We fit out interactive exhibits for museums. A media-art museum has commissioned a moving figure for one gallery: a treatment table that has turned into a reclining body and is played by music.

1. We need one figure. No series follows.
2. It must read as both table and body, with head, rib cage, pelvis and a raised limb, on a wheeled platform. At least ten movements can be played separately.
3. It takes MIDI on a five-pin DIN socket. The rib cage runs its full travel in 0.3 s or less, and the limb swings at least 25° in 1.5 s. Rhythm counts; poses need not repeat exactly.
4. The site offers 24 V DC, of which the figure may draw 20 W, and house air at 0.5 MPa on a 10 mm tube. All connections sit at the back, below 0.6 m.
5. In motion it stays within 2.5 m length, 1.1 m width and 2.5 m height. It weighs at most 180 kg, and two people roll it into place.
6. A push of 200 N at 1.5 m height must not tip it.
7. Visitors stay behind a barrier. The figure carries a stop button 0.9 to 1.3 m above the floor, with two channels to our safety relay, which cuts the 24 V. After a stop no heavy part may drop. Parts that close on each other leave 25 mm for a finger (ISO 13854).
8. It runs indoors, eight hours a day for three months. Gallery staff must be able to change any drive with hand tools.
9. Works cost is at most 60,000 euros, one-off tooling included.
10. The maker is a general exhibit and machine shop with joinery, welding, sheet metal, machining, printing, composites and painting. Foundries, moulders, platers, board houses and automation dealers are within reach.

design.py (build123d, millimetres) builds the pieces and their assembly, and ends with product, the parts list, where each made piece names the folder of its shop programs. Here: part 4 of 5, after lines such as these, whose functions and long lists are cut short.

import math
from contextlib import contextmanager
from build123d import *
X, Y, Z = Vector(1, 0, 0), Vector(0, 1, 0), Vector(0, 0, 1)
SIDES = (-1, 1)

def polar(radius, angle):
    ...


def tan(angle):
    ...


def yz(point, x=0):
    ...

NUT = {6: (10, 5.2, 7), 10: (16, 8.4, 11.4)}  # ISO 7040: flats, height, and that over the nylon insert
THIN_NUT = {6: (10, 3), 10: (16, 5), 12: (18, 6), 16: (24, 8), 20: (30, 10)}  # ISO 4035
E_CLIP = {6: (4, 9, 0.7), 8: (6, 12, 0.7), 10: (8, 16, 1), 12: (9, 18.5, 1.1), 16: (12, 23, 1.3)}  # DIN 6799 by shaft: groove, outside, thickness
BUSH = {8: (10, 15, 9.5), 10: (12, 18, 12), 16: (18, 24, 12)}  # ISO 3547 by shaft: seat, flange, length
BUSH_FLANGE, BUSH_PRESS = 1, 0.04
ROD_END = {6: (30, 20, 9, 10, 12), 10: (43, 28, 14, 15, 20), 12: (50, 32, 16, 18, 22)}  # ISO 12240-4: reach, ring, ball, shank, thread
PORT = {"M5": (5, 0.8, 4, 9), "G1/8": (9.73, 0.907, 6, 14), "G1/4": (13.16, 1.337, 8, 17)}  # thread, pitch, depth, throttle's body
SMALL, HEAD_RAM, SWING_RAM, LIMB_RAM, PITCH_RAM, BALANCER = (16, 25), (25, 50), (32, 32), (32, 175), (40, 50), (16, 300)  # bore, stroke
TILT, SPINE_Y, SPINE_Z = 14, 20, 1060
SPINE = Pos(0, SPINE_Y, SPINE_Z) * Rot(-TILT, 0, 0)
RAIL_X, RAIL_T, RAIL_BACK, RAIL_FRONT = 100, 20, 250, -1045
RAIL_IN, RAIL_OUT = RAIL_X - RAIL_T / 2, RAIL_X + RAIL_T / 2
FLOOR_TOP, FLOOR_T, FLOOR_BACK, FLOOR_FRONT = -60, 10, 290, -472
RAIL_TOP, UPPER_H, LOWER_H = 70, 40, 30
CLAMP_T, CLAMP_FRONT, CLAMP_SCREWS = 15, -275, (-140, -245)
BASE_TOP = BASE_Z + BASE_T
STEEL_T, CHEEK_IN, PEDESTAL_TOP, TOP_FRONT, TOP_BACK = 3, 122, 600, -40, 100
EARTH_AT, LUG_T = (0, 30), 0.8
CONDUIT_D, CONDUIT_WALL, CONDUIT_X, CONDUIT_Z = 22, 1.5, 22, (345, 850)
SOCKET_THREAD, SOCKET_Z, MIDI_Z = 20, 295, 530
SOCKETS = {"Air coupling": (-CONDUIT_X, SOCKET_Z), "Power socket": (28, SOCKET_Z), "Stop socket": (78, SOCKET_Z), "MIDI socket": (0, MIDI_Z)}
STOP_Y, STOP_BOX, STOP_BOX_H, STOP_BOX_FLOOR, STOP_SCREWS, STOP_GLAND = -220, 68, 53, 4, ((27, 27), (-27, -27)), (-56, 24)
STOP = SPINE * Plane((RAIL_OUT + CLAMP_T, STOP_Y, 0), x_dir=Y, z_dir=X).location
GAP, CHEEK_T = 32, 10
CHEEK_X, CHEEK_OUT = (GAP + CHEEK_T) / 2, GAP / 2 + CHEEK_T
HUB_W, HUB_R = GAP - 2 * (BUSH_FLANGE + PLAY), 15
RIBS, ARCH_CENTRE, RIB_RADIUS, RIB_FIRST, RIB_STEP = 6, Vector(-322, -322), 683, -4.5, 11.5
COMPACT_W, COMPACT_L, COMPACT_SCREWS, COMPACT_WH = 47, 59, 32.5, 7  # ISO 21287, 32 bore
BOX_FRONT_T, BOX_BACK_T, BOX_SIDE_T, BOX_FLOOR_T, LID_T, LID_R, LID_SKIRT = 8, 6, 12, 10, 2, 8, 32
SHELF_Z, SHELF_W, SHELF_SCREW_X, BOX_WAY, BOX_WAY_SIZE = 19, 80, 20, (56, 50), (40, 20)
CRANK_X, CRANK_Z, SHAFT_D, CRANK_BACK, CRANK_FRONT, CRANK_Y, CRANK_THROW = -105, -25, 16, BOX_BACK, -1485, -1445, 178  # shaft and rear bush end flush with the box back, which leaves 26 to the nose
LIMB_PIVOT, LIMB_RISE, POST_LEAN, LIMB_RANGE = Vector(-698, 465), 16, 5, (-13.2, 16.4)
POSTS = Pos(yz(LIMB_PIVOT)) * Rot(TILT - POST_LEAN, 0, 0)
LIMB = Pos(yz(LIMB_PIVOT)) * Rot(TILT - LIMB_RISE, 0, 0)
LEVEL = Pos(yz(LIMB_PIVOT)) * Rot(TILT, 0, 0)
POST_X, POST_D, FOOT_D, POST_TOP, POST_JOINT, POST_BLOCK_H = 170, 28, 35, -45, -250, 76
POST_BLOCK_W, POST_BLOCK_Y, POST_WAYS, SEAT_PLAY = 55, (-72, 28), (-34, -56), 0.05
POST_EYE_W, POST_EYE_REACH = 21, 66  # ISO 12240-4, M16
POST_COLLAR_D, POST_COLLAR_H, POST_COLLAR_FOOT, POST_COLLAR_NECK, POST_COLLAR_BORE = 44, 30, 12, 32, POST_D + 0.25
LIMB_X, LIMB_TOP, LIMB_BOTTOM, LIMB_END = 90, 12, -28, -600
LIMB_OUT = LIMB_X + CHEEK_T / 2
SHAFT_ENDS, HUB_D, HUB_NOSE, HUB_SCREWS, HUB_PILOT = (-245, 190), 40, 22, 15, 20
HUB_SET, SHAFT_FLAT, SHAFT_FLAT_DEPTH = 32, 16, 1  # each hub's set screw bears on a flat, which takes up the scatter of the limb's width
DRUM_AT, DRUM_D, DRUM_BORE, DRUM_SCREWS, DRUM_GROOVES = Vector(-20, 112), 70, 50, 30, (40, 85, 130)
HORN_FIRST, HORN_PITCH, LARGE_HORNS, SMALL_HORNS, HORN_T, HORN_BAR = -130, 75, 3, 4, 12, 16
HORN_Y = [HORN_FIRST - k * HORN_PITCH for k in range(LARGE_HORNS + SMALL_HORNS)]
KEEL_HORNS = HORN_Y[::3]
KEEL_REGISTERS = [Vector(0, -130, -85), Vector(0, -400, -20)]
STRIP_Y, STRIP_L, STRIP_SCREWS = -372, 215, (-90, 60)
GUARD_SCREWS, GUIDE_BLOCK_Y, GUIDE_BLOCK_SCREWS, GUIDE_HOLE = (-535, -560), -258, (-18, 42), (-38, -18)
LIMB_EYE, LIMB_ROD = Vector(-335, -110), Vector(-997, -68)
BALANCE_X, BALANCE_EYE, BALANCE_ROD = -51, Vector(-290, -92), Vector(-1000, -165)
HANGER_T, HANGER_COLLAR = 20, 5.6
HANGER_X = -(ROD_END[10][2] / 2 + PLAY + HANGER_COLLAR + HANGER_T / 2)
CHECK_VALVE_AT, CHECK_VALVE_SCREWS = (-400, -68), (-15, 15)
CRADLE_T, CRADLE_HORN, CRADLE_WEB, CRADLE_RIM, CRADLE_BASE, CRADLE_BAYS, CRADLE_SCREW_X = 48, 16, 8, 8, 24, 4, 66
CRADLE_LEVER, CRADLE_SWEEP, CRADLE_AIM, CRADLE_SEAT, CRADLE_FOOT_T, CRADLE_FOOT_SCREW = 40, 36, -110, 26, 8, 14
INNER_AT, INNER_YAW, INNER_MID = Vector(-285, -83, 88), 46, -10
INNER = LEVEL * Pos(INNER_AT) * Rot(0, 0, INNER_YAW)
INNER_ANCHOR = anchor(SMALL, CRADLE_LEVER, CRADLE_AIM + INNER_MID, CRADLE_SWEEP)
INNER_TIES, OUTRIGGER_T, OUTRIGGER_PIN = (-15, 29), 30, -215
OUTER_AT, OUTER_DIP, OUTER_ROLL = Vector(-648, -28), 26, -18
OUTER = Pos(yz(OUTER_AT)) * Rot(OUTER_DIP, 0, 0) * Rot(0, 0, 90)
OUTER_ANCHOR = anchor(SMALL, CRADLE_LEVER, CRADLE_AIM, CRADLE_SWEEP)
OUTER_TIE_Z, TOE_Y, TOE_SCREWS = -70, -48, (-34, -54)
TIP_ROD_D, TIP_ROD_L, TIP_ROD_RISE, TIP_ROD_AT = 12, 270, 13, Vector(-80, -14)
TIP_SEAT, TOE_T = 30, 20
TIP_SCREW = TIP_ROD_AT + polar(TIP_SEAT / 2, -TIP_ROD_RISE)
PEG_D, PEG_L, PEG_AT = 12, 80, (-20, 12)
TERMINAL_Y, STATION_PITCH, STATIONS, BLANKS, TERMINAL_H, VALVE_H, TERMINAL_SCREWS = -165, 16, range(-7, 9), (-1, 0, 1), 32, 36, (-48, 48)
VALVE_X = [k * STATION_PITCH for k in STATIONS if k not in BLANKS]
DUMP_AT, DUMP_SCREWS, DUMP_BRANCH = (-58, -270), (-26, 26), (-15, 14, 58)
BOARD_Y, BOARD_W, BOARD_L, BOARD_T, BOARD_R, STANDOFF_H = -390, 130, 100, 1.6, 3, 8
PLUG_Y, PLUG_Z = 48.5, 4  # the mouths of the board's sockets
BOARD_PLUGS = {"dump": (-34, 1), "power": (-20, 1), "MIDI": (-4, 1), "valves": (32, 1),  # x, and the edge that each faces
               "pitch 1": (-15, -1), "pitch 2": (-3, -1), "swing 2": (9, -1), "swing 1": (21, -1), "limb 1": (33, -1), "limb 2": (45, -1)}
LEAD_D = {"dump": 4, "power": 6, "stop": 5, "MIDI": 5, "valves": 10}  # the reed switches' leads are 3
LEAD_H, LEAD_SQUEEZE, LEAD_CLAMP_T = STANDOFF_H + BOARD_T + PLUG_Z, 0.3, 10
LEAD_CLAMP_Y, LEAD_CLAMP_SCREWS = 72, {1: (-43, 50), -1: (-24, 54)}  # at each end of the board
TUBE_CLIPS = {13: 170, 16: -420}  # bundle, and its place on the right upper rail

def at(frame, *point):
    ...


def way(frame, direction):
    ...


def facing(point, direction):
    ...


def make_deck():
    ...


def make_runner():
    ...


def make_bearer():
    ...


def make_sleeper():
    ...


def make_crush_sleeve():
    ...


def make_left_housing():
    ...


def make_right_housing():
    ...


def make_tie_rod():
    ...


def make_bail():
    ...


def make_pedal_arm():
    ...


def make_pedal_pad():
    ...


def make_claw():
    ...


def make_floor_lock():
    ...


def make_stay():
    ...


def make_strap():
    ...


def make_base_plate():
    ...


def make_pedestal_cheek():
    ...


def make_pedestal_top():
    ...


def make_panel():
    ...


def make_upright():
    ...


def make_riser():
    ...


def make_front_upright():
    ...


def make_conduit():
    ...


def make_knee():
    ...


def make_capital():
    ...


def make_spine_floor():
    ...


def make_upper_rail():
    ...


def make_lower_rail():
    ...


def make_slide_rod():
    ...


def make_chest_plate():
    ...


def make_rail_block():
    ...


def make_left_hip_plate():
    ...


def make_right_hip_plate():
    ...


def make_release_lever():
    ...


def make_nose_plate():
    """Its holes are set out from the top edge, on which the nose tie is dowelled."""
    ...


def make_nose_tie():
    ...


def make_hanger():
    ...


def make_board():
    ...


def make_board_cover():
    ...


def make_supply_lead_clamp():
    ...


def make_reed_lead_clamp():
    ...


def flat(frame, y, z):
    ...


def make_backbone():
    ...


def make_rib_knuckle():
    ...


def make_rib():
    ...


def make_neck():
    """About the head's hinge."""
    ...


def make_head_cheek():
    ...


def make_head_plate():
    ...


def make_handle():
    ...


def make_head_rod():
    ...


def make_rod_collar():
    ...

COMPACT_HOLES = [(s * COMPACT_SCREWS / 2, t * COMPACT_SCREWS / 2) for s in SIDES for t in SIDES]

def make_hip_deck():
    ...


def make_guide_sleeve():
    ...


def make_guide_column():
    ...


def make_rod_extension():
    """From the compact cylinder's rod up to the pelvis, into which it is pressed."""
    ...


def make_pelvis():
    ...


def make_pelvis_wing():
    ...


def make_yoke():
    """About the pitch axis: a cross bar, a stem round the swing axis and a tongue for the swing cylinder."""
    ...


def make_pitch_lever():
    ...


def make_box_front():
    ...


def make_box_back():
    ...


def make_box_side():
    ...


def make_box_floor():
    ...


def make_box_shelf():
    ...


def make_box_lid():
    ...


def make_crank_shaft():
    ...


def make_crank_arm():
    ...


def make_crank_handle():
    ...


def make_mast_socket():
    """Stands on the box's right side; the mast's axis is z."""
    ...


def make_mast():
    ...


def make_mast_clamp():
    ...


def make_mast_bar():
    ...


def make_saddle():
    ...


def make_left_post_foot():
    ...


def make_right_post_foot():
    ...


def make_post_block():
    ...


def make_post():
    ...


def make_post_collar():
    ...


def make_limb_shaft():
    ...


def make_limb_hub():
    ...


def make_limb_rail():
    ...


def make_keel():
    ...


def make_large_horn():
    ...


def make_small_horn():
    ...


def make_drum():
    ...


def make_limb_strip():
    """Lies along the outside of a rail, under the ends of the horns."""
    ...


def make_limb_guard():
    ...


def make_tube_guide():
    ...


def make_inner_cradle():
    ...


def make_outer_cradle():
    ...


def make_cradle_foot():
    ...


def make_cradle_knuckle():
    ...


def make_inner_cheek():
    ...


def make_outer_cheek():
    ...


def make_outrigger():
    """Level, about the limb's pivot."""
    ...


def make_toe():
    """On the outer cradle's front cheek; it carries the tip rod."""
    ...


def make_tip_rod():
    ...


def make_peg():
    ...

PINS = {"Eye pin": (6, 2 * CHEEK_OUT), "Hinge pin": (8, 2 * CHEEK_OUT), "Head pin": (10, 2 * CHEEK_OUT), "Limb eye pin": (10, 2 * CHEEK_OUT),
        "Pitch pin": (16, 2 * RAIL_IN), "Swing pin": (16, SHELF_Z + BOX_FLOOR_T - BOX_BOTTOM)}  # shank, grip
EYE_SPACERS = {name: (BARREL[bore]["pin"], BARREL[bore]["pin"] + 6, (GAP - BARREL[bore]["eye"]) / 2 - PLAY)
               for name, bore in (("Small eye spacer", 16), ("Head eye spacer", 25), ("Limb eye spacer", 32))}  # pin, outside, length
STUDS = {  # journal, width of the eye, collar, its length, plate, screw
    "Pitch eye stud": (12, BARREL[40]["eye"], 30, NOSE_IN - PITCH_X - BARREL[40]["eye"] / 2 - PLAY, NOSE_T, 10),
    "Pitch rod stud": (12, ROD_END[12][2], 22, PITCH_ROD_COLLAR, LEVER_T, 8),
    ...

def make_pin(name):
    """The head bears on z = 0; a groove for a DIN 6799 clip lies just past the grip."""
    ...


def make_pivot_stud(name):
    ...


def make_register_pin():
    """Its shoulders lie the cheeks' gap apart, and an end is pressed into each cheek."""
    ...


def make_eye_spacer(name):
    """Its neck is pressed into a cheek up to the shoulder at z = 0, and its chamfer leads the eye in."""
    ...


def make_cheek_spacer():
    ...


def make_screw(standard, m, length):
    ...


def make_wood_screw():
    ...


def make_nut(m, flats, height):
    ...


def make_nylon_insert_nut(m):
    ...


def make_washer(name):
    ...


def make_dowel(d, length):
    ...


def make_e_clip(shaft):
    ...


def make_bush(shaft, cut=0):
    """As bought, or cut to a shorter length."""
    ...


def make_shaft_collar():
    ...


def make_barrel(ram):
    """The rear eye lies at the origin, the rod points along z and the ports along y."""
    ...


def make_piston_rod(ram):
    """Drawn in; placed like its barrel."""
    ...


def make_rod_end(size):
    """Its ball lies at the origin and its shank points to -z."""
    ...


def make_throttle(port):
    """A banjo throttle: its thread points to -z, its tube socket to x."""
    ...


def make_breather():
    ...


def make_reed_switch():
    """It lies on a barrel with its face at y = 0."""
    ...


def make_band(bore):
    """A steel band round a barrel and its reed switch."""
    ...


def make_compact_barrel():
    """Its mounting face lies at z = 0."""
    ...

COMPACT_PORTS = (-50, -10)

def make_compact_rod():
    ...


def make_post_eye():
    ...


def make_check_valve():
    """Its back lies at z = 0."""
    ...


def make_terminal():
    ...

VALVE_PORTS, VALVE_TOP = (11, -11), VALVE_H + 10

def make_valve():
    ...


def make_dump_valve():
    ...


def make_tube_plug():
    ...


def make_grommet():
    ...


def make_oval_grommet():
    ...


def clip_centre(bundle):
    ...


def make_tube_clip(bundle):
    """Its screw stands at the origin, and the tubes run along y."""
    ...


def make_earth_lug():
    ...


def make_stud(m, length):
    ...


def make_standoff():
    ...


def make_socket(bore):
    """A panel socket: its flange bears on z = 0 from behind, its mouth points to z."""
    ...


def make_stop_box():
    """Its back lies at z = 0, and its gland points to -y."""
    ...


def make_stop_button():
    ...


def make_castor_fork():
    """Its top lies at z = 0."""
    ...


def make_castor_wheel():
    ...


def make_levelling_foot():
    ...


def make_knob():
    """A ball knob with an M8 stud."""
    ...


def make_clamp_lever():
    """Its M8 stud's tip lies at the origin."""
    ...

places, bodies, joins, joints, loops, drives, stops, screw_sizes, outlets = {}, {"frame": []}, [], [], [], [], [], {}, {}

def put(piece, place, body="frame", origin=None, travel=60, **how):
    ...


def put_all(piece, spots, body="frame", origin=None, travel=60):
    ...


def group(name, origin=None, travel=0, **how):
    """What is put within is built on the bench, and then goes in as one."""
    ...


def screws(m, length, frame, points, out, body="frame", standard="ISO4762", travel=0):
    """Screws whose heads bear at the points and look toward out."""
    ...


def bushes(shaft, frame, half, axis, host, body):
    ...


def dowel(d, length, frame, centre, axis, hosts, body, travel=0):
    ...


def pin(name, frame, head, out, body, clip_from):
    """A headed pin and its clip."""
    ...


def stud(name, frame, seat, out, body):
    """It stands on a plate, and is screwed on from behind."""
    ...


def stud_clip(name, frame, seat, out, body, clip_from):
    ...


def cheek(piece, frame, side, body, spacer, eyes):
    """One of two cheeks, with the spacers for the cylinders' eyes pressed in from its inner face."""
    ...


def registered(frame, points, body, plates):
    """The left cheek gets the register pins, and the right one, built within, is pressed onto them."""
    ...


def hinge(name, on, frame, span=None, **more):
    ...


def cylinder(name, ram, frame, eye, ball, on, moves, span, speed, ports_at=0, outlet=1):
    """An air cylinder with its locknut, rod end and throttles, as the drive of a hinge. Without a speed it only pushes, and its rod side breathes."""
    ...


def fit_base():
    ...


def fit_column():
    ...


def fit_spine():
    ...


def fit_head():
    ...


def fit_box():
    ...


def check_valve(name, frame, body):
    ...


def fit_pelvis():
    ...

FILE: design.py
def cradle_unit(name, frame, plate, eye, span, pose, turn, origin):
    """A cradle on its knuckle between two cheeks; the cheeks ride on the limb."""
    hinge(name, "limb", frame, span)
    knuckle_frame = frame * Rot(pose, 0, 0)
    seat, ball = knuckle_frame * Pos(0, 0, CRADLE_SEAT), polar(CRADLE_LEVER, CRADLE_AIM + pose)
    foot = seat * Rot(0, 0, turn)
    with group(name, origin, 60):
        cylinder(name, SMALL, frame, eye, ball, "limb", name, span, 90, 0, 1)
        knuckle = put("Cradle knuckle", knuckle_frame, name, way(frame, -yz(ball)), 30)
        dowel(6, 28, frame, yz(ball), X, [knuckle], name)
        bushes(8, frame, HUB_W / 2, X, knuckle, name)
        put("Cradle foot", foot, name, way(seat, Z), 20)
        screws(5, 16, seat, [(0, s * CRADLE_FOOT_SCREW, CRADLE_FOOT_T) for s in SIDES], Z, name, "ISO10642")
        put(name.capitalize(), foot * Pos(0, 0, CRADLE_FOOT_T), name, way(seat, Z), 20)
        screws(6, 20, foot, [(s * CRADLE_SCREW_X, 0, 0) for s in SIDES], -Z, name, "ISO7380")
        with group(name + " back cheek", way(frame, X), 100):
            cheek(plate, frame, 1, "limb", "Small eye spacer", [yz(eye)])
        with group(name + " front cheek", way(frame, -X), 100):
            cheek(plate, frame, -1, "limb", "Small eye spacer", [yz(eye)])
            if turn:
                put("Toe", frame * Pos(0, TOE_Y, 0), "limb", way(frame, -X), 20)
                screws(5, 20, frame, [(-GAP / 2, TOE_Y, z) for z in TOE_SCREWS], X, "limb")
                aim = polar(1, 180 - TIP_ROD_RISE)
                tip = frame * facing((TIP_ROD_AT.X, TOE_Y, TIP_ROD_AT.Y), (aim.X, 0, aim.Y))
                put("Tip rod", tip * Pos(0, 0, -TIP_SEAT), "limb", way(tip, Z), TIP_SEAT + 10)
                screws(4, 4, frame, [(TIP_SCREW.X, TOE_Y + TOE_T / 2, TIP_SCREW.Y)], Y, "limb", "ISO4026")
        if turn:
            peg = foot * facing((PEG_AT[0], -CRADLE_T / 2, PEG_AT[1] + CRADLE_FOOT_T), -Y)
            put("Stud M6x25", peg, name, way(peg, Z), 27)
            put("Peg", peg, name, way(peg, Z), 20)
        pin("Hinge pin", frame, -X * CHEEK_OUT, -X, "limb", -Z)
        pin("Eye pin", frame, yz(eye, -CHEEK_OUT), -X, "limb", -Z)


def fit_limb():
    limb, posts = SPINE * LIMB, SPINE * POSTS
    up, along = way(limb, Z), way(posts, Z)
    hinge("limb", "frame", limb, LIMB_RANGE)
    for s in SIDES:
        post = posts * Pos(s * POST_X, 0, 0)
        put("Post block", post * Pos(0, 0, POST_JOINT), origin=along, travel=50)
        screws(8, 25, post, [(0, POST_BLOCK_Y[1], POST_JOINT - POST_BLOCK_H / 4)], Y)

    # The cylinder and the balancer hang from the limb, and their rods stand on the hanger.
    spine, span = SPINE * Pos(yz(LIMB_PIVOT)), [-a for a in LIMB_RANGE]
    eye, balance_eye = (Vector(*flat(LIMB, p.X, p.Y)) - LIMB_PIVOT for p in (LIMB_EYE, BALANCE_EYE))
    with group("limb cylinder", path=[X * 21, way(SPINE, Z) * 260]):
        cylinder("limb", LIMB_RAM, spine, eye, LIMB_ROD - LIMB_PIVOT, "limb", "frame", span, 25, 0, -1)
    stud_clip("Limb rod stud", SPINE, yz(LIMB_ROD, HANGER_X + HANGER_T / 2), X, "frame", -Z)

    with group("limb", along, 200):  # built on its own shaft, which lines up both hubs before a screw is tight
        shaft = put("Limb shaft", limb, "limb")
        for s in SIDES:
            out = s * X
            with group(f"limb rail {s + 2}", out, 180):
                put("Limb rail", limb * Pos(s * LIMB_X, 0, 0), "limb")
                put("Limb hub", limb * Plane(out * LIMB_OUT, x_dir=s * Y, z_dir=out).location, "limb", out, 20)
                screws(5, 20, limb, [(s * (LIMB_OUT - CHEEK_T), t * HUB_SCREWS, 0) for t in SIDES], -out, "limb")
                put("Limb strip", limb * Pos(s * (LIMB_OUT + 5), STRIP_Y, 0), "limb", out, 20)
                screws(5, 20, limb, [(s * (LIMB_OUT + 10), STRIP_Y + y, 0) for y in STRIP_SCREWS], out, "limb", "ISO7380")
                put("Limb guard", limb * Pos(s * (LIMB_OUT + 10), 0, 0), "limb", out, 20)
                screws(5, 30, limb, [(s * (LIMB_OUT + 20), y, -12) for y in GUARD_SCREWS], out, "limb", "ISO7380")
                put("Tube guide", limb * Pos(s * LIMB_X, GUIDE_BLOCK_Y, LIMB_BOTTOM), "limb", out, 40)
                screws(5, 45, limb, [(s * LIMB_X, GUIDE_BLOCK_Y + y, LIMB_BOTTOM - 35) for y in GUIDE_BLOCK_SCREWS], -Z, "limb")
            if s < 0:
                put("Drum", limb * Plane(yz(DRUM_AT, CHEEK_T / 2 - LIMB_X), x_dir=Z, z_dir=X).location, "limb", X, 30)
            screws(5, 20, limb, [yz(DRUM_AT, s * LIMB_OUT) + t * Z * DRUM_SCREWS for t in SIDES], out, "limb")
        for piece, ys in (("Large horn", HORN_Y[:LARGE_HORNS]), ("Small horn", HORN_Y[LARGE_HORNS:])):
            put_all(piece, [limb * Pos(0, y, LIMB_TOP) for y in ys], "limb", up, 40)
        screws(5, 25, limb, [(s * LIMB_X, y, LIMB_TOP + HORN_BAR) for s in SIDES for y in HORN_Y], Z, "limb")
        with group("keels", -up, 150):
            keels = [cheek("Keel", limb, -1, "limb", "Limb eye spacer", [yz(LIMB_EYE)])]
            stud("Balance eye stud", limb, yz(BALANCE_EYE, -CHEEK_OUT), -X, "limb")
            with registered(limb, KEEL_REGISTERS, "limb", keels):
                keels.append(cheek("Keel", limb, 1, "limb", "Limb eye spacer", [yz(LIMB_EYE)]))
        screws(5, 25, limb, [(s * CHEEK_X, y, LIMB_TOP + HORN_BAR) for s in SIDES for y in KEEL_HORNS], Z, "limb")
        check_valve("limb", limb * Plane(yz(CHECK_VALVE_AT, -CHEEK_OUT), x_dir=Y, z_dir=-X).location, "limb")
        screws(8, 12, limb, [(s * (LIMB_OUT + HUB_SET), 0, SHAFT_D / 2 - SHAFT_FLAT_DEPTH + 12) for s in SIDES], Z, "limb", "ISO4026")
        for s in SIDES:
            post = posts * Pos(s * POST_X, 0, 0)
            with group(f"post {s + 2}", s * X, 100):
                put("Post", post)
                collar = post * Pos(0, 0, POST_JOINT + POST_BLOCK_H / 2)
                put("Post collar", collar, origin=-along, travel=80)
                screws(5, 6, collar, [(0, POST_D / 2 + 6, POST_COLLAR_FOOT / 2)], Y, standard="ISO4026")
                with group(f"post eye {s + 2}", along, 40):
                    put("Post eye", post)
                    put("Locknut M16", post * Pos(0, 0, POST_TOP), origin=-along, travel=40)
        outrigger = put("Outrigger", SPINE * LEVEL, "limb", -X, 80)
        dowel(6, 30, SPINE * LEVEL, X * OUTRIGGER_PIN, Z, [outrigger, shaft], "limb")
    screws(8, 30, posts, [(s * POST_X, POST_BLOCK_Y[1], POST_JOINT + POST_BLOCK_H / 4) for s in SIDES], Y)
    pin("Limb eye pin", spine, yz(eye, CHEEK_OUT), X, "limb", -Y)

    # The balancer has the supply's pressure all the time, also after a stop. Its 100 N give 24 to 30 N m, 45 to 67% of what the limb weighs and never all of it.
    with group("balancer", path=[way(SPINE, Vector(move)) for move in ((-17, 0, 0), (0, 0, -60), (10, -25, 0), (0, 0, -410), (-120, 0, 0))]):  # from below, between the nose plates
        cylinder("balancer", BALANCER, spine * Pos(BALANCE_X, 0, 0), balance_eye, BALANCE_ROD - LIMB_PIVOT, "limb", "frame", span, 0, 180, -1)
    stud_clip("Balance eye stud", limb, yz(BALANCE_EYE, -CHEEK_OUT), -X, "limb", Y)
    stud_clip("Balance rod stud", SPINE, yz(BALANCE_ROD, HANGER_X - HANGER_T / 2), -X, "frame", -Z)

    half = CRADLE_SWEEP / 2
    for name, frame, plate, eye, middle, pose, turn, ties in (
        ("inner cradle", SPINE * INNER, "Inner cheek", INNER_ANCHOR, INNER_MID, 0, 0, [(y, -INNER_AT.Z) for y in INNER_TIES]),
        ("outer cradle", limb * OUTER, "Outer cheek", OUTER_ANCHOR, -OUTER_ROLL, OUTER_ROLL, -90, [(s * CHEEK_X, OUTER_TIE_Z) for s in SIDES]),
    ):
        cradle_unit(name, frame, plate, eye, (middle - half, middle + half), pose, turn, way(frame, -X))
        put_all("Cheek spacer", [frame * facing(yz(p, -GAP / 2), X) for p in ties], "limb", way(frame, -Z), 50)
        screws(6, 65, frame, [yz(p, -CHEEK_OUT) for p in ties], -X, "limb")


# ======================================================================================================================
# Air tubes and leads

BEND = 3.5  # least radius over diameter
VALVE_ORDER = ("rib 6", "rib 5", "rib 1", "rib 4", "rib 2", "rib 3", "pelvis", "box swing", "box pitch", "inner cradle", "outer cradle", "limb", "head")
cables = []


def on(body, frame, *points):
    return [(body, at(frame, *p)) for p in points]


def along_spine(*points):
    return on("frame", SPINE, *points)


def lead(d, start, corners, end, finish="black plastic"):
    """From one outlet round the corners to another. The bend at a body's first corner hangs free, as the slack for that joint."""
    stubs = [(body, point + out * d * BEND * 1.05) for body, point, out, *_ in (start, end)]
    stubs = [[] if (near[1] - point).normalized().dot(out) > 0.999 else [stub] for stub, (_, point, out), near in zip(stubs, (start, end), (corners[0], corners[-1]))]
    bodies_met, path = zip(start[:2], *stubs[0], *corners, *stubs[1], end[:2])
    legs = [b - a for a, b in zip(path, path[1:])]
    half_turns = [0, *(tan(a.get_angle(b) / 2) for a, b in zip(legs, legs[1:])), 0]
    through = [[start[0], start[1], start[2]]]
    for k in range(1, len(legs)):
        free = bodies_met[k] != bodies_met[k - 1]
        radius = min([leg.length / (half_turns[j] + half_turns[j + 1] + 1e-6) * 0.97 for j, leg in ((k - 1, legs[k - 1]), (k, legs[k]))] + [d * (16 if free else 7)])
        into, out = legs[k - 1].normalized(), legs[k].normalized()
        if half_turns[k] > 0.01:
            through += [[bodies_met[k - 1], path[k] - into * radius * half_turns[k], into], [bodies_met[k], path[k] + out * radius * half_turns[k], out]]
    cables.append({"d": d, "finish": finish, "through": through + [[end[0], end[1], -end[2]]]})


def beside(corners, shift):
    """A run that keeps its place beside another round every corner; shift is that place on the first leg."""
    point, run = corners[0][1] + shift, []
    for k, (body, corner) in enumerate(corners):
        into, out = ((corners[j + 1][1] - corners[j][1]).normalized() for j in (max(k - 1, 0), min(k, len(corners) - 2)))
        point += into * (corner - point).dot(into + out) / into.dot(into + out)
        run.append((body, point))
    return run


def outlet(frame, point, out):
    return ("frame", at(frame, *point), way(frame, out))


def valve_tubes(name, d, runs, ends, forward):
    """A valve's two tubes arch over, one above the other, and take their runs to the two ends."""
    x, top = VALVE_X[VALVE_ORDER.index(name)], RAIL_TOP + TERMINAL_H + VALVE_TOP
    for y, rise, run, end in zip(VALVE_PORTS[::-1 if forward else 1], (30, 46), runs, ends):
        lead(d, outlet(SPINE, (x, TERMINAL_Y + y, top), Z), along_spine((x, TERMINAL_Y + y, top + rise)) + run, end)


def pair(corners, shift):
    return [beside(corners, s * shift) for s in SIDES]


def board_plug(name):
    x, edge = BOARD_PLUGS[name]
    return outlet(SPINE, (x, BOARD_Y + edge * PLUG_Y, FLOOR_TOP + LEAD_H), edge * Y)


def past_clamp(name, *reach):
    """A lead runs straight from its plug through the clamp, and so much further."""
    x, edge = BOARD_PLUGS[name]
    return along_spine(*[(x, BOARD_Y + edge * (LEAD_CLAMP_Y + LEAD_CLAMP_T / 2 + r), FLOOR_TOP + LEAD_H) for r in (0, *reach)])


def through_clip(bundle, dx, dz, *reach):
    centre = Vector(RAIL_X + dx, TUBE_CLIPS[bundle], RAIL_TOP + dz) + clip_centre(bundle)
    return along_spine(*[centre + Y * r for r in reach])


def lay_supply():
    def socket(name, drop=0):
        return outlet(Pos(), (SOCKETS[name][0], TOP_BACK - STEEL_T - 20, SOCKETS[name][1] - drop), -Y)

    def up_conduit(x, y, bottom):
        return on("frame", Pos(), (x, y, bottom), (x, y, 1015 + y - SPINE_Y))

    dump, level = SPINE * Pos(*DUMP_AT, FLOOR_TOP), FLOOR_TOP + 34
    lead(10, socket("Air coupling"), on("frame", Pos(), (-CONDUIT_X, SPINE_Y, SOCKET_Z), (-CONDUIT_X, SPINE_Y, 1038)) + along_spine((DUMP_AT[0], -120, level)), outlet(dump, (0, 21, 34), Y))
    lead(10, outlet(dump, (0, -21, 34), -Y), along_spine((DUMP_AT[0], -328, level), (DUMP_AT[0], -328, RAIL_TOP + 18)), outlet(SPINE, (DUMP_AT[0], TERMINAL_Y - 50, RAIL_TOP + 18), -Y))
    lead(LEAD_D["power"], socket("Power socket", -3), up_conduit(CONDUIT_X, 15.5, SOCKET_Z + 3) + along_spine((-9, -100, -44), (-9, -270, -44)) + past_clamp("power", 10)[::-1], board_plug("power"))
    gland = outlet(STOP, (0, *STOP_GLAND), -Y)
    lead(LEAD_D["stop"], socket("Stop socket"), on("frame", Pos(), (SOCKETS["Stop socket"][0], 56, SOCKET_Z), (45, 50, 315)) + up_conduit(26.5, 22.5, 318)
         + along_spine((9, -100, -34), (58, STOP_Y, -26), (58, STOP_Y, -96), (RAIL_OUT + CLAMP_T + STOP_GLAND[1], STOP_Y, -96)), gland)
    lead(LEAD_D["MIDI"], socket("MIDI socket"), on("frame", Pos(), (0, 42, MIDI_Z), (0, 62, 316)) + up_conduit(18, 23.5, 316)
         + along_spine((0, -100, -34), (0, -270, -44)) + past_clamp("MIDI", 10)[::-1], board_plug("MIDI"))
    lug = Pos(*EARTH_AT, BASE_TOP + 2.4)
    lead(3, socket("Power socket", 5), on("frame", Pos(), (28, 56, SOCKET_Z - 5)) + on("frame", lug, (42, 0, 30), (42, 0, 0)), outlet(lug, (16, 0, 0), X), "green plastic")
    lead(LEAD_D["valves"], board_plug("valves"), past_clamp("valves", 37) + along_spine((61, -275, RAIL_TOP + 19)), outlet(SPINE, (61, TERMINAL_Y - 52, RAIL_TOP + 19), -Y))
    lead(LEAD_D["dump"], board_plug("dump"), past_clamp("dump", 15) + on("frame", dump, (24, -28, 102), (0, 0, 102)), outlet(dump, (0, 0, 80), Z))


def lay_chest():
    detours = {"rib 5": ([(-96, 20, 105), (-60, 61, 64)], []), "rib 6": ([(-112, 20, 168), (-104, 122, 156), (-76, 150, 90), (-50, 130, -20)], [(-112, 20, 184), (-104, 128, 174), (-76, 172, 95), (-50, 182, 18)])}
    for name in VALVE_ORDER[:RIBS]:
        x = VALVE_X[VALVE_ORDER.index(name)]
        runs = [along_spine(*detour) or [("frame", Vector(x, end[1].Y, end[1].Z))] for detour, end in zip(detours.get(name, ([], [])), outlets[name])]
        valve_tubes(name, 4, runs, outlets[name], forward=name in ("rib 1", "rib 2"))
    neck = along_spine((128, -90, 184), (86, 60, 125)) + through_clip(13, 0, 0, -40, 40) + along_spine((55, 275, 10)) + on("head", SPINE, (55, 325, 85), (55, 375, 10))
    valve_tubes("head", 6, [run + on("head", SPINE, end) for run, end in zip(pair(neck, way(SPINE, Z) * 3.2), ((55, 442, -7), (55, 539, 8)))], outlets["head"][::-1], forward=False)
    valve_tubes("pelvis", 6, [along_spine((32, -250, rise)) + through_clip(16, -3.1, dz, reach, -35) + along_spine((38, -600, z), (38, -692, z))
                              for rise, dz, reach, z in ((168, -3.1, 55, 58), (184, 3.1, 45, 98))], outlets["pelvis"], forward=True)


def lay_box():
    up, valve = way(SPINE, Z), outlets["box pitch valve"]
    valve_tubes("box pitch", 6, [along_spine((64, -250, z + 92)) + through_clip(16, 3.1, dz, reach, -400) + along_spine((88, -865, z + 12), (91, -935, end)) for z, dz, reach, end in ((82, -3.1, 55, 105), (100, 3.1, 45, 132))], valve[2:], forward=True)
    for start, run, end in zip(valve, ([(6, -935, 105), (6, -880, 105), (6, -880, 20)], [(6, -935, 132), (6, -850, 132)]), outlets["box pitch"][::-1]):
        lead(6, start, along_spine(*run) + [("frame", end[1] + end[2] * 28)], end)
    for k, (end, x) in enumerate(zip(outlets["box pitch reeds"], (-15, -3))):
        lead(3, board_plug(f"pitch {k + 1}"), past_clamp(f"pitch {k + 1}", 13) + along_spine((x, -560, -20), (x + 12, -660, 20), (16 + 5 * k, -780, 36 + 7 * k), (18 + 5 * k, -830 - 55 * k, 26 + 4 * k)), end)

    x, z = BOX_WAY
    nose = along_spine((56, -480, 30), (62, -760, 30), (62, -850, 52), (x, -1005, z)) + on("box pitch", SPINE, (x, -1055, 135)) + on("box swing", SPINE, (x, -1090, z), (x, -1140, z))
    inside = ([(50, -1190, z)], [(x + 6, -1165, z), (133, -1190, z)])
    valve_tubes("box swing", 6, [along_spine((48, -270, rise)) + run + on("box swing", SPINE, *end) for rise, run, end in zip((178, 194), pair(nose, X * 3.3), inside)], outlets["box swing"][::-1], forward=True)
    for k, (end, s, y) in enumerate(zip(outlets["box swing reeds"], (1, -1), (110, 63))):
        lead(3, board_plug(f"swing {k + 1}"), past_clamp(f"swing {k + 1}", 12) + along_spine((57 + 8.2 * s, -540, 0)) + beside(along_spine((58, -570, 30)) + nose[1:], X * 8.2 * s)[:-1]
             + on("box swing", SPINE, (x + 8.2 * s, -1150, z), (y + 6, -1160, -23)), end)


def lay_limb():
    limb, posts, y, z = SPINE * LIMB, SPINE * POSTS, GUIDE_BLOCK_Y + GUIDE_HOLE[0], LIMB_BOTTOM + GUIDE_HOLE[1]

    def climb(side, way_y, lift):
        return along_spine((side * 140, -560, 100 + lift), (side * 142, -650 + way_y, 100 + lift)) + on("frame", posts, (side * POST_X, way_y, -315), (side * POST_X, way_y, -190))

    def to_guide(side, way_y, drop):
        return on("frame", posts, (side * POST_X, way_y, -120)) + on("limb", limb, (side * 150, way_y + 8, 14 + way_y + drop), (side * 128, -150, z + drop), (side * 132, y, z + drop), (side * 50, y, z + drop))

    valve = outlets["limb valve"]
    feed = along_spine((112, -270, 186)) + climb(1, POST_WAYS[0], 0) + to_guide(1, POST_WAYS[0], 3)
    valve_tubes("limb", 6, [run + on("limb", limb, (x, y + dy, z - 4)) for run, x, dy in zip(pair(feed, way(SPINE, Z) * 3.3), (-41, -68), (-3, 4))], valve[2:], forward=True)
    lead(6, valve[0], on("limb", SPINE, (-41, -1142, 413)) + on("limb barrel", SPINE, (-41, -1142, 338), (-38, -1063, 340)), outlets["limb"][0])
    lead(6, valve[1], on("limb", SPINE, (-68, -1146, 413)) + on("limb barrel", SPINE, (-68, -1146, 318), (-26, -1070, 290), (-38, -1062, 170), (-38, -1043, 115)), outlets["limb"][1])
    watch = along_spine((74, -497, -10), (74, -550, 60), (74, -560, 100)) + climb(1, POST_WAYS[1], -14) + to_guide(1, POST_WAYS[1], -5)[:-1] + on("limb", limb, (45, y, z - 5), (45, -395, -70)) + on("limb barrel", SPINE, (40, -1110, 335))
    for k, (run, end, last) in enumerate(zip(pair(watch, X * 1.8), outlets["limb reeds"], ([(14, -1072, 316)], [(14, -1062, 290), (12, -1054, 150)]))):
        lead(3, board_plug(f"limb {k + 1}"), past_clamp(f"limb {k + 1}", 10) + run + on("limb barrel", SPINE, *last), end)

    inner = along_spine((80, -270, 186), (60, -430, 150), (-110, -480, 140)) + climb(-1, POST_WAYS[0], 0) + on("frame", posts, (-POST_X, POST_WAYS[0], -110)) + on("limb", limb, (-190, -50, 55), (-250, -25, 45))
    ends = outlets["inner cradle"][::-1]
    valve_tubes("inner cradle", 4, [run + [("limb", end[1] + end[2] * 40)] for run, end in zip(pair(inner, way(SPINE, Z) * 2.3), ends)], ends, forward=True)
    outer = along_spine((96, -270, 186), (76, -445, 136), (-105, -495, 126)) + climb(-1, POST_WAYS[1], -14) + to_guide(-1, POST_WAYS[1], 0) + on("limb", limb, (-55, -370, -24), (-55, -450, -24), (-70, -510, -105))
    valve_tubes("outer cradle", 4, [run + [("limb", end[1] + end[2] * 35)] for run, end in zip(pair(outer, way(SPINE, Z) * 2.3), outlets["outer cradle"])], outlets["outer cradle"], forward=True)
    branch = Vector(*DUMP_AT, FLOOR_TOP) + Vector(DUMP_BRANCH)
    lead(4, outlet(SPINE, branch, Z), along_spine(branch + Z * 112, (-140, -470, 112), (-146, -560, 84), (-147, -650 + POST_WAYS[1], 84))
         + on("frame", posts, *[(-POST_X - 5, POST_WAYS[1], h) for h in (-315, -120)]) + on("limb", limb, (-160, -60, -66), (-132, -190, -96)) + on("balancer barrel", limb, (-105, -273, -106)), outlets["balancer"][0])


def lay_cables():
    lay_supply()
    lay_chest()
    lay_box()
    lay_limb()
    return cables


def copies(name, piece):
    return [place * piece for place in places[name]]


if __name__ == "__main__":
    fit_base()
    fit_column()
    fit_spine()
    fit_head()
    fit_box()
    fit_pelvis()
    fit_limb()
    assembly = Compound(children=[
        *copies("Runner", make_runner()),  # Runner
        *copies("Bearer", make_bearer()),  # Bearer
        *copies("Crush sleeve", make_crush_sleeve()),  # Crush sleeve
        *copies("Tube plug", make_tube_plug()),  # Tube plug
        *copies("Deck", make_deck()),  # Deck
        *copies("Castor fork", make_castor_fork()),  # Castor fork
        *copies("Castor wheel", make_castor_wheel()),  # Castor wheel
        *copies("Left housing", make_left_housing()),  # Left housing
        *copies("Tie rod", make_tie_rod()),  # Tie rod
        *copies("Pedal arm", make_pedal_arm()),  # Pedal arm
        *copies("Pedal pad", make_pedal_pad()),  # Pedal pad
        *copies("Claw", make_claw()),  # Claw
        *copies("Floor lock", make_floor_lock()),  # Floor lock
        *copies("Levelling foot", make_levelling_foot()),  # Levelling foot
        *copies("Bail", make_bail()),  # Bail
        *copies("Right housing", make_right_housing()),  # Right housing
        *copies("Strap", make_strap()),  # Strap
        *copies("Stay", make_stay()),  # Stay
        *copies("Sleeper", make_sleeper()),  # Sleeper
        *copies("Base plate", make_base_plate()),  # Base plate
        *copies("Upright", make_upright()),  # Upright

        *copies("Riser", make_riser()),  # Riser
        *copies("Pedestal top", make_pedestal_top()),  # Pedestal top
        *copies("Conduit", make_conduit()),  # Conduit
        *copies("Pedestal cheek", make_pedestal_cheek()),  # Pedestal cheek
        *copies("Front upright", make_front_upright()),  # Front upright
        *copies("Capital", make_capital()),  # Capital
        *copies("Knee", make_knee()),  # Knee
        *copies("Grommet", make_grommet()),  # Grommet
        *copies("Earth lug", make_earth_lug()),  # Earth lug
        *copies("Panel", make_panel()),  # Panel
        *copies("Air coupling", make_socket(10)),  # Air coupling
        *copies("Power socket", make_socket(12)),  # Power socket
        *copies("Stop socket", make_socket(12)),  # Stop socket
        *copies("MIDI socket", make_socket(14)),  # MIDI socket
        *copies("Stop box", make_stop_box()),  # Stop box
        *copies("Stop button", make_stop_button()),  # Stop button
        *copies("Spine floor", make_spine_floor()),  # Spine floor
        *copies("Backbone", make_backbone()),  # Backbone
        *copies("Register pin", make_register_pin()),  # Register pin
        *copies("Barrel 25x50", make_barrel(HEAD_RAM)),  # Barrel 25x50
        *copies("Rod 25x50", make_piston_rod(HEAD_RAM)),  # Rod 25x50
        *copies("Rod end M10", make_rod_end(10)),  # Rod end M10
        *copies("Throttle G1/8", make_throttle("G1/8")),  # Throttle G1/8
        *copies("Neck", make_neck()),  # Neck
        *copies("Bush 10", make_bush(10)),  # Bush 10
        *copies("Head eye spacer", make_eye_spacer("Head eye spacer")),  # Head eye spacer
        *copies("Standoff", make_standoff()),  # Standoff
        *copies("Board", make_board()),  # Board
        *copies("Board cover", make_board_cover()),  # Board cover
        *copies("Reed lead clamp", make_reed_lead_clamp()),  # Reed lead clamp
        *copies("Supply lead clamp", make_supply_lead_clamp()),  # Supply lead clamp
        *copies("Dump valve", make_dump_valve()),  # Dump valve
        *copies("Barrel 16x25", make_barrel(SMALL)),  # Barrel 16x25
        *copies("Rod 16x25", make_piston_rod(SMALL)),  # Rod 16x25
        *copies("Rod end M6", make_rod_end(6)),  # Rod end M6
        *copies("Throttle M5", make_throttle("M5")),  # Throttle M5
        *copies("Rib knuckle", make_rib_knuckle()),  # Rib knuckle
        *copies("Bush 8", make_bush(8)),  # Bush 8
        *copies("Small eye spacer", make_eye_spacer("Small eye spacer")),  # Small eye spacer
        *copies("Rib", make_rib()),  # Rib
        *copies("Hinge pin", make_pin("Hinge pin")),  # Hinge pin
        *copies("Eye pin", make_pin("Eye pin")),  # Eye pin
        *copies("Cheek spacer", make_cheek_spacer()),  # Cheek spacer
        *copies("Chest plate", make_chest_plate()),  # Chest plate
        *copies("Upper rail", make_upper_rail()),  # Upper rail
        *copies("Lower rail", make_lower_rail()),  # Lower rail
        *copies("Rail block", make_rail_block()),  # Rail block
        *copies("Left hip plate", make_left_hip_plate()),  # Left hip plate
        *copies("Slide rod", make_slide_rod()),  # Slide rod
        *copies("Nose plate", make_nose_plate()),  # Nose plate
        *copies("Release lever", make_release_lever()),  # Release lever
        *copies("Saddle", make_saddle()),  # Saddle
        *copies("Left post foot", make_left_post_foot()),  # Left post foot
        *copies("Right hip plate", make_right_hip_plate()),  # Right hip plate
        *copies("Tube clip 13", make_tube_clip(13)),  # Tube clip 13
        *copies("Tube clip 16", make_tube_clip(16)),  # Tube clip 16
        *copies("Right post foot", make_right_post_foot()),  # Right post foot
        *copies("Terminal", make_terminal()),  # Terminal
        *copies("Valve", make_valve()),  # Valve
        *copies("Head cheek", make_head_cheek()),  # Head cheek
        *copies("Head pin", make_pin("Head pin")),  # Head pin
        *copies("Head plate", make_head_plate()),  # Head plate
        *copies("Handle", make_handle()),  # Handle
        *copies("Rod collar", make_rod_collar()),  # Rod collar
        *copies("Head rod", make_head_rod()),  # Head rod
        *copies("Knob", make_knob()),  # Knob
        *copies("Barrel 32x32", make_barrel(SWING_RAM)),  # Barrel 32x32
        *copies("Rod 32x32", make_piston_rod(SWING_RAM)),  # Rod 32x32
        *copies("Reed switch", make_reed_switch()),  # Reed switch
        *copies("Band 32", make_band(32)),  # Band 32
        *copies("Yoke", make_yoke()),  # Yoke
        *copies("Bush 16", make_bush(16)),  # Bush 16
        *copies("Short bush 16", make_bush(16, BUSH_FLANGE + BOX_BACK_T)),  # Short bush 16
        *copies("Pitch lever", make_pitch_lever()),  # Pitch lever
        *copies("Box floor", make_box_floor()),  # Box floor
        *copies("Swing stud", make_pivot_stud("Swing stud")),  # Swing stud
        *copies("Box side", make_box_side()),  # Box side
        *copies("Box back", make_box_back()),  # Box back
        *copies("Oval grommet", make_oval_grommet()),  # Oval grommet
        *copies("Box shelf", make_box_shelf()),  # Box shelf
        *copies("Swing pin", make_pin("Swing pin")),  # Swing pin
        *copies("Box front", make_box_front()),  # Box front
        *copies("Shaft collar", make_shaft_collar()),  # Shaft collar
        *copies("Crank shaft", make_crank_shaft()),  # Crank shaft
        *copies("Crank arm", make_crank_arm()),  # Crank arm
        *copies("Crank handle", make_crank_handle()),  # Crank handle
        *copies("Box lid", make_box_lid()),  # Box lid
        *copies("Mast socket", make_mast_socket()),  # Mast socket
        *copies("Mast", make_mast()),  # Mast
        *copies("Clamp lever", make_clamp_lever()),  # Clamp lever
        *copies("Mast clamp", make_mast_clamp()),  # Mast clamp
        *copies("Mast bar", make_mast_bar()),  # Mast bar
        *copies("Pitch pin", make_pin("Pitch pin")),  # Pitch pin
        *copies("Barrel 40x50", make_barrel(PITCH_RAM)),  # Barrel 40x50
        *copies("Rod 40x50", make_piston_rod(PITCH_RAM)),  # Rod 40x50
        *copies("Rod end M12", make_rod_end(12)),  # Rod end M12
        *copies("Throttle G1/4", make_throttle("G1/4")),  # Throttle G1/4
        *copies("Band 40", make_band(40)),  # Band 40
        *copies("Pitch eye stud", make_pivot_stud("Pitch eye stud")),  # Pitch eye stud
        *copies("Pitch rod stud", make_pivot_stud("Pitch rod stud")),  # Pitch rod stud
        *copies("Nose tie", make_nose_tie()),  # Nose tie
        *copies("Hanger", make_hanger()),  # Hanger
        *copies("Check valve", make_check_valve()),  # Check valve
        *copies("Compact barrel", make_compact_barrel()),  # Compact barrel
        *copies("Compact rod", make_compact_rod()),  # Compact rod
        *copies("Hip deck", make_hip_deck()),  # Hip deck
        *copies("Guide sleeve", make_guide_sleeve()),  # Guide sleeve
        *copies("Rod extension", make_rod_extension()),  # Rod extension
        *copies("Pelvis", make_pelvis()),  # Pelvis
        *copies("Guide column", make_guide_column()),  # Guide column
        *copies("Pelvis wing", make_pelvis_wing()),  # Pelvis wing
        *copies("Post block", make_post_block()),  # Post block
        *copies("Post", make_post()),  # Post
        *copies("Post collar", make_post_collar()),  # Post collar
        *copies("Post eye", make_post_eye()),  # Post eye
        *copies("Barrel 32x175", make_barrel(LIMB_RAM)),  # Barrel 32x175
        *copies("Rod 32x175", make_piston_rod(LIMB_RAM)),  # Rod 32x175
        *copies("Limb eye spacer", make_eye_spacer("Limb eye spacer")),  # Limb eye spacer
        *copies("Limb rod stud", make_pivot_stud("Limb rod stud")),  # Limb rod stud
        *copies("Balance rod stud", make_pivot_stud("Balance rod stud")),  # Balance rod stud
        *copies("Barrel 16x300", make_barrel(BALANCER)),  # Barrel 16x300
        *copies("Rod 16x300", make_piston_rod(BALANCER)),  # Rod 16x300
        *copies("Breather", make_breather()),  # Breather
        *copies("Drum", make_drum()),  # Drum
        *copies("Limb rail", make_limb_rail()),  # Limb rail
        *copies("Limb hub", make_limb_hub()),  # Limb hub
        *copies("Limb strip", make_limb_strip()),  # Limb strip
        *copies("Limb guard", make_limb_guard()),  # Limb guard
        *copies("Tube guide", make_tube_guide()),  # Tube guide
        *copies("Large horn", make_large_horn()),  # Large horn
        *copies("Small horn", make_small_horn()),  # Small horn
        *copies("Keel", make_keel()),  # Keel
        *copies("Limb shaft", make_limb_shaft()),  # Limb shaft
        *copies("Outrigger", make_outrigger()),  # Outrigger
        *copies("Balance eye stud", make_pivot_stud("Balance eye stud")),  # Balance eye stud
        *copies("Limb eye pin", make_pin("Limb eye pin")),  # Limb eye pin
        *copies("Cradle knuckle", make_cradle_knuckle()),  # Cradle knuckle
        *copies("Cradle foot", make_cradle_foot()),  # Cradle foot
        *copies("Inner cradle", make_inner_cradle()),  # Inner cradle
        *copies("Inner cheek", make_inner_cheek()),  # Inner cheek
        *copies("Outer cradle", make_outer_cradle()),  # Outer cradle
        *copies("Outer cheek", make_outer_cheek()),  # Outer cheek
        *copies("Toe", make_toe()),  # Toe
        *copies("Tip rod", make_tip_rod()),  # Tip rod
        *copies("Peg", make_peg()),  # Peg
        *copies("Button screw M3x6", make_screw("ISO7380", 3, 6)),  # Button screw M3x6
        *copies("Button screw M4x10", make_screw("ISO7380", 4, 10)),  # Button screw M4x10
        *copies("Button screw M4x20", make_screw("ISO7380", 4, 20)),  # Button screw M4x20
        *copies("Button screw M5x16", make_screw("ISO7380", 5, 16)),  # Button screw M5x16
        *copies("Button screw M5x20", make_screw("ISO7380", 5, 20)),  # Button screw M5x20
        *copies("Button screw M5x30", make_screw("ISO7380", 5, 30)),  # Button screw M5x30
        *copies("Button screw M6x12", make_screw("ISO7380", 6, 12)),  # Button screw M6x12
        *copies("Button screw M6x20", make_screw("ISO7380", 6, 20)),  # Button screw M6x20
        *copies("Button screw M6x25", make_screw("ISO7380", 6, 25)),  # Button screw M6x25
        *copies("Button screw M6x30", make_screw("ISO7380", 6, 30)),  # Button screw M6x30
        *copies("Button screw M8x16", make_screw("ISO7380", 8, 16)),  # Button screw M8x16
        *copies("Dowel 4x14", make_dowel(4, 14)),  # Dowel 4x14
        *copies("Dowel 6x28", make_dowel(6, 28)),  # Dowel 6x28
        *copies("Dowel 6x30", make_dowel(6, 30)),  # Dowel 6x30
        *copies("Dowel 6x32", make_dowel(6, 32)),  # Dowel 6x32
        *copies("Dowel 10x28", make_dowel(10, 28)),  # Dowel 10x28
        *copies("Dowel 10x50", make_dowel(10, 50)),  # Dowel 10x50
        *copies("E-clip 4", make_e_clip(6)),  # E-clip 4
        *copies("E-clip 6", make_e_clip(8)),  # E-clip 6
        *copies("E-clip 8", make_e_clip(10)),  # E-clip 8
        *copies("E-clip 9", make_e_clip(12)),  # E-clip 9
        *copies("E-clip 12", make_e_clip(16)),  # E-clip 12
        *copies("Locknut M6", make_nut(6, *THIN_NUT[6])),  # Locknut M6
        *copies("Locknut M10", make_nut(10, *THIN_NUT[10])),  # Locknut M10
        *copies("Locknut M12", make_nut(12, *THIN_NUT[12])),  # Locknut M12
        *copies("Locknut M16", make_nut(16, *THIN_NUT[16])),  # Locknut M16
        *copies("Nut M6", make_nylon_insert_nut(6)),  # Nut M6
        *copies("Nut M10", make_nylon_insert_nut(10)),  # Nut M10
        *copies("Panel nut", make_nut(SOCKET_THREAD, *THIN_NUT[SOCKET_THREAD])),  # Panel nut
        *copies("Screw M3x6", make_screw("ISO4762", 3, 6)),  # Screw M3x6
        *copies("Screw M4x10", make_screw("ISO4762", 4, 10)),  # Screw M4x10
        *copies("Screw M4x12", make_screw("ISO4762", 4, 12)),  # Screw M4x12
        *copies("Screw M4x16", make_screw("ISO4762", 4, 16)),  # Screw M4x16
        *copies("Screw M4x35", make_screw("ISO4762", 4, 35)),  # Screw M4x35
        *copies("Screw M5x8", make_screw("ISO4762", 5, 8)),  # Screw M5x8
        *copies("Screw M5x12", make_screw("ISO4762", 5, 12)),  # Screw M5x12
        *copies("Screw M5x16", make_screw("ISO4762", 5, 16)),  # Screw M5x16
        *copies("Screw M5x20", make_screw("ISO4762", 5, 20)),  # Screw M5x20
        *copies("Screw M5x22", make_screw("ISO4762", 5, 22)),  # Screw M5x22
        *copies("Screw M5x25", make_screw("ISO4762", 5, 25)),  # Screw M5x25
        *copies("Screw M5x45", make_screw("ISO4762", 5, 45)),  # Screw M5x45
        *copies("Screw M5x70", make_screw("ISO4762", 5, 70)),  # Screw M5x70
        *copies("Screw M6x16", make_screw("ISO4762", 6, 16)),  # Screw M6x16
        *copies("Screw M6x20", make_screw("ISO4762", 6, 20)),  # Screw M6x20
        *copies("Screw M6x22", make_screw("ISO4762", 6, 22)),  # Screw M6x22
        *copies("Screw M6x30", make_screw("ISO4762", 6, 30)),  # Screw M6x30
        *copies("Screw M6x60", make_screw("ISO4762", 6, 60)),  # Screw M6x60
        *copies("Screw M6x65", make_screw("ISO4762", 6, 65)),  # Screw M6x65
        *copies("Screw M8x20", make_screw("ISO4762", 8, 20)),  # Screw M8x20
        *copies("Screw M8x25", make_screw("ISO4762", 8, 25)),  # Screw M8x25
        *copies("Screw M8x30", make_screw("ISO4762", 8, 30)),  # Screw M8x30
        *copies("Screw M8x35", make_screw("ISO4762", 8, 35)),  # Screw M8x35
        *copies("Screw M8x60", make_screw("ISO4762", 8, 60)),  # Screw M8x60
        *copies("Screw M8x80", make_screw("ISO4762", 8, 80)),  # Screw M8x80
        *copies("Screw M10x20", make_screw("ISO4762", 10, 20)),  # Screw M10x20
        *copies("Screw M10x35", make_screw("ISO4762", 10, 35)),  # Screw M10x35
        *copies("Screw M10x60", make_screw("ISO4762", 10, 60)),  # Screw M10x60
        *copies("Screw M10x80", make_screw("ISO4762", 10, 80)),  # Screw M10x80
        *copies("Screw M10x130", make_screw("ISO4762", 10, 130)),  # Screw M10x130
        *copies("Set screw M4x4", make_screw("ISO4026", 4, 4)),  # Set screw M4x4
        *copies("Set screw M5x6", make_screw("ISO4026", 5, 6)),  # Set screw M5x6
        *copies("Set screw M6x6", make_screw("ISO4026", 6, 6)),  # Set screw M6x6
        *copies("Set screw M6x8", make_screw("ISO4026", 6, 8)),  # Set screw M6x8
        *copies("Set screw M8x12", make_screw("ISO4026", 8, 12)),  # Set screw M8x12
        *copies("Stud M6x25", make_stud(6, 25)),  # Stud M6x25
        *copies("Sunk screw M5x16", make_screw("ISO10642", 5, 16)),  # Sunk screw M5x16
        *copies("Thick washer M6", make_washer("Thick washer M6")),  # Thick washer M6
        *copies("Thick washer M8", make_washer("Thick washer M8")),  # Thick washer M8
        *copies("Thick washer M10", make_washer("Thick washer M10")),  # Thick washer M10
        *copies("Washer M10", make_washer("Washer M10")),  # Washer M10
        *copies("Wood screw", make_wood_screw()),  # Wood screw
    ])

    def made(material, finish, *names):
        return {name: {"folder": name.lower().replace(" ", "_"), "material": material, "finish": finish} for name in names}

    def thread(male, d, pitch, start, end):
        return {"male": male, "d": d, "pitch": pitch, "from": list(start), "to": list(end)}

    def bought(name, finish, grams, *threads, **more):
        return {"bought": name, "finish": finish, "grams": grams, **({"threads": list(threads)} if threads else {}), **more}

    def port_threads(port, surface, heights):
        d, pitch, depth, _ = PORT[port]
        return [thread(False, d, pitch, (0, surface, z), (0, surface - depth - 0.5, z)) for z in heights]

    ROD_PITCH = {6: 1, 10: 1.25, 12: 1.25}
    TERMINAL = "valve terminal with silencers, 16 stations, 13 5/3 valves (11 closed centre, 2 exhaust centre), two solenoids each, 24 V 1 W"
    STATION = "emergency stop station with gland, 22 mm latching mushroom, 2 NC, 24 V 3 A"
    pieces = {
        **made("plywood", "#c4ccc8 paint", "Deck"),
        **made("mild steel S235", "black paint", "Runner", "Bearer", "Sleeper", "Crush sleeve", "Strap", "Base plate", "Pedestal cheek", "Pedestal top", "Panel", "Upright", "Riser", "Front upright", "Conduit",
               "Knee", "Capital"),
        **made("aluminium A356", "polished aluminium", "Left housing", "Right housing"),
        **made("aluminium 6061-T6", "polished aluminium", "Tie rod", "Pedal arm", "Pedal pad", "Floor lock", "Stay", "Upper rail", "Lower rail", "Slide rod", "Rib", "Head rod", "Post", "Post collar",
               "Large horn", "Small horn", "Drum", "Limb strip", "Backbone", "Inner cradle", "Outer cradle", "Cradle foot", "Peg", "Crank arm", "Crank handle", "Mast", "Mast bar", "Box front"),
        **made("aluminium 6061-T6", "aluminium", "Spine floor", "Nose tie", "Rib knuckle", "Neck", "Rod collar", "Hip deck", "Pelvis", "Pelvis wing", "Yoke", "Box back", "Box floor", "Box shelf",
               "Mast socket", "Mast clamp", "Saddle", "Limb hub", "Limb guard", "Tube guide", "Cradle knuckle", "Outrigger", "Toe", "Cheek spacer", *EYE_SPACERS),
        **made("aluminium 6061-T6", "#7c7e8a anodised aluminium", "Chest plate", "Rail block", "Left hip plate", "Right hip plate", "Box side", "Limb rail", "Post block"),
        **made("aluminium 6061-T6", "#4a4852 anodised aluminium", "Claw", "Head cheek", "Nose plate", "Hanger", "Pitch lever", "Left post foot", "Right post foot", "Keel", "Inner cheek",
               "Outer cheek"),
        **made("aluminium 5052-H32", "aluminium", "Box lid", "Board cover"),
        **made("aluminium 5052-H32", "#7c7e8a anodised aluminium", "Head plate"),
        **made("stainless steel 304", "stainless steel", "Bail", "Release lever", "Handle"),
        **made("stainless steel 303", "stainless steel", "Guide column", "Rod extension", "Crank shaft", "Limb shaft", "Tip rod", "Register pin", *PINS, *STUDS),
        **made("phosphor bronze", "bronze", "Guide sleeve"),
        **made("acetal (POM)", "black plastic", "Supply lead clamp", "Reed lead clamp"),
        **made("FR4", "green", "Board"),
        **{name: {"bought": f"{standard} M{m}x{length}"} for name, (standard, m, length) in screw_sizes.items()},
        **{name: {"bought": "ISO2338 " + name.split()[1]} for name in places if name.startswith("Dowel")},
        **{f"E-clip {groove}": {"bought": f"DIN6799 {groove}"} for groove, _, _ in E_CLIP.values()},
        **{f"Nut M{m}": {"bought": f"ISO7040 M{m}"} for m in NUT},
        "Locknut M6": {"bought": "ISO4035 M6"}, "Locknut M10": {"bought": "ISO4035 M10x1.25"}, "Locknut M12": {"bought": "ISO4035 M12x1.25"}, "Locknut M16": {"bought": "ISO4035 M16"},
        "Panel nut": {"bought": "ISO4035 M20x1.5"}, "Washer M10": {"bought": "ISO7089 M10"}, "Wood screw": {"bought": "WOOD 5x20"},
        **{f"Thick washer M{m}": bought(f"DIN 7349 washer M{m}", "zinc steel", grams, material="mild steel S235") for m, grams in ((6, 5), (8, 9), (10, 13))},
        **{f"Bush {d}": bought(f"ISO 3547 flanged PTFE-lined bronze bush {d}x{seat}x{length}", "bronze", round(d * length / 25), material="phosphor bronze") for d, (seat, _, length) in BUSH.items()},
        **{f"Rod end M{m}": bought(f"ISO 12240-4 rod end SI{m}", "zinc steel", grams, thread(False, m, ROD_PITCH[m], (0, 0, -ROD_END[m][0]), (0, 0, ROD_END[m][4] - ROD_END[m][0] - 1)))
           for m, grams in ((6, 22), (10, 72), (12, 107))},
        **{f"Throttle {port}": bought(f"one-way flow control elbow {port}", "brass", round(body * body / 8), thread(True, d, pitch, (0, 0, 0), (0, 0, -depth))) for port, (d, pitch, depth, body) in PORT.items()},
        "Short bush 16": bought("ISO 3547 flanged PTFE-lined bronze bush 16x18x12, cut to 7 mm", "bronze", 5, material="phosphor bronze"),
        "Reed switch": bought("cylinder reed switch, 2 wires, 24 V 100 mA", "black plastic", 1),
        **{f"Band {bore}": bought(f"switch band clamp for {bore} mm cylinder", "stainless steel", 2, material="stainless steel 304", flexible=True) for bore in (32, 40)},
        "Compact barrel": bought("ISO 21287 compact air cylinder 32x15", "aluminium", 230, *[thread(False, 6, 1, (x, y, 0), (x, y, -16)) for x, y in COMPACT_HOLES],
                                 *port_threads("G1/8", COMPACT_W / 2, COMPACT_PORTS)),
        "Compact rod": bought("ISO 21287 compact air cylinder 32x15", "chrome", 75, thread(False, 8, 1.25, (0, 0, COMPACT_WH), (0, 0, COMPACT_WH - 16))),
        "Breather": bought("sintered breather M5", "brass", 2, thread(True, *PORT["M5"][:2], (0, 0, 0), (0, 0, -PORT["M5"][2]))),
        "Post eye": bought("ISO 12240-4 rod end SA16", "zinc steel", 200, thread(True, 16, 2, (0, 0, -26), (0, 0, -POST_EYE_REACH))),
        "Shaft collar": bought("DIN 705 shaft collar A16", "zinc steel", 38, thread(False, 6, 1, (14, 0, 6), (8, 0, 6))),
        "Check valve": bought("double pilot-operated check valve G1/8 with manual bleed", "aluminium", 190),
        "Terminal": bought(TERMINAL, "aluminium", 1500),
        "Valve": bought(TERMINAL, "white plastic", 90),
        "Dump valve": bought("soft-start dump valve G1/4 with silencer and inlet branch, solenoid 24 V 2.5 W", "black plastic", 350),
        "Tube plug": bought("ribbed plug for 40 x 40 tube", "black plastic", 7, material="LDPE"),
        "Grommet": bought("open grommet for the end of 22 mm conduit", "black rubber", 1, material="rubber EPDM"),
        "Oval grommet": bought("open oval grommet for a 40 x 20 slot", "black rubber", 2, material="rubber EPDM"),
        **{f"Tube clip {d}": bought(f"DIN 3016 rubber-lined cable clip {d}", "zinc steel", 8) for d in TUBE_CLIPS},
        "Earth lug": bought("DIN 46234 ring terminal 5-1.5", "tin", 1, material="copper"),
        "Stud M6x25": bought("DIN 976 threaded stud M6x25", "zinc steel", 4, thread(True, 6, 1, (0, 0, 12.5), (0, 0, -12.5))),
        "Standoff": bought("hexagon standoff M3x8, male and female", "brass", 2, thread(True, 3, 0.5, (0, 0, 0), (0, 0, -6)), thread(False, 3, 0.5, (0, 0, STANDOFF_H), (0, 0, 1.5))),
        **{piece: bought(name, "nickel", 35, thread(True, SOCKET_THREAD, 1.5, (0, 0, 0), (0, 0, 16)))
           for piece, name in zip(SOCKETS, ("bulkhead air coupling for 10 mm tube", "panel socket, 3 poles, 24 V 4 A", "panel socket, 4 poles, 24 V 4 A", "panel socket, DIN 5 poles, MIDI"))},
        "Stop box": bought(STATION, "yellow plastic", 130), "Stop button": bought(STATION, "red plastic", 45),
        "Castor fork": bought("swivel castor 100 with total lock, M10, 120 kg", "zinc steel", 480, thread(False, 10, 1.5, (0, 0, 0), (0, 0, -22))),
        "Castor wheel": bought("swivel castor 100 with total lock, M10, 120 kg", "black rubber", 260),
        "Levelling foot": bought("levelling foot M12x110", "zinc steel", 160, thread(True, 12, 1.75, (0, 0, 24), (0, 0, 130))),
        "Knob": bought("DIN 319 ball knob 30 with M8 stud", "chrome", 45, thread(True, 8, 1.25, (0, 0, 0), (0, 0, -15))),
        "Clamp lever": bought("adjustable clamp lever M8x20", "chrome", 70, thread(True, 8, 1.25, (0, 0, 20), (0, 0, 0))),
    }
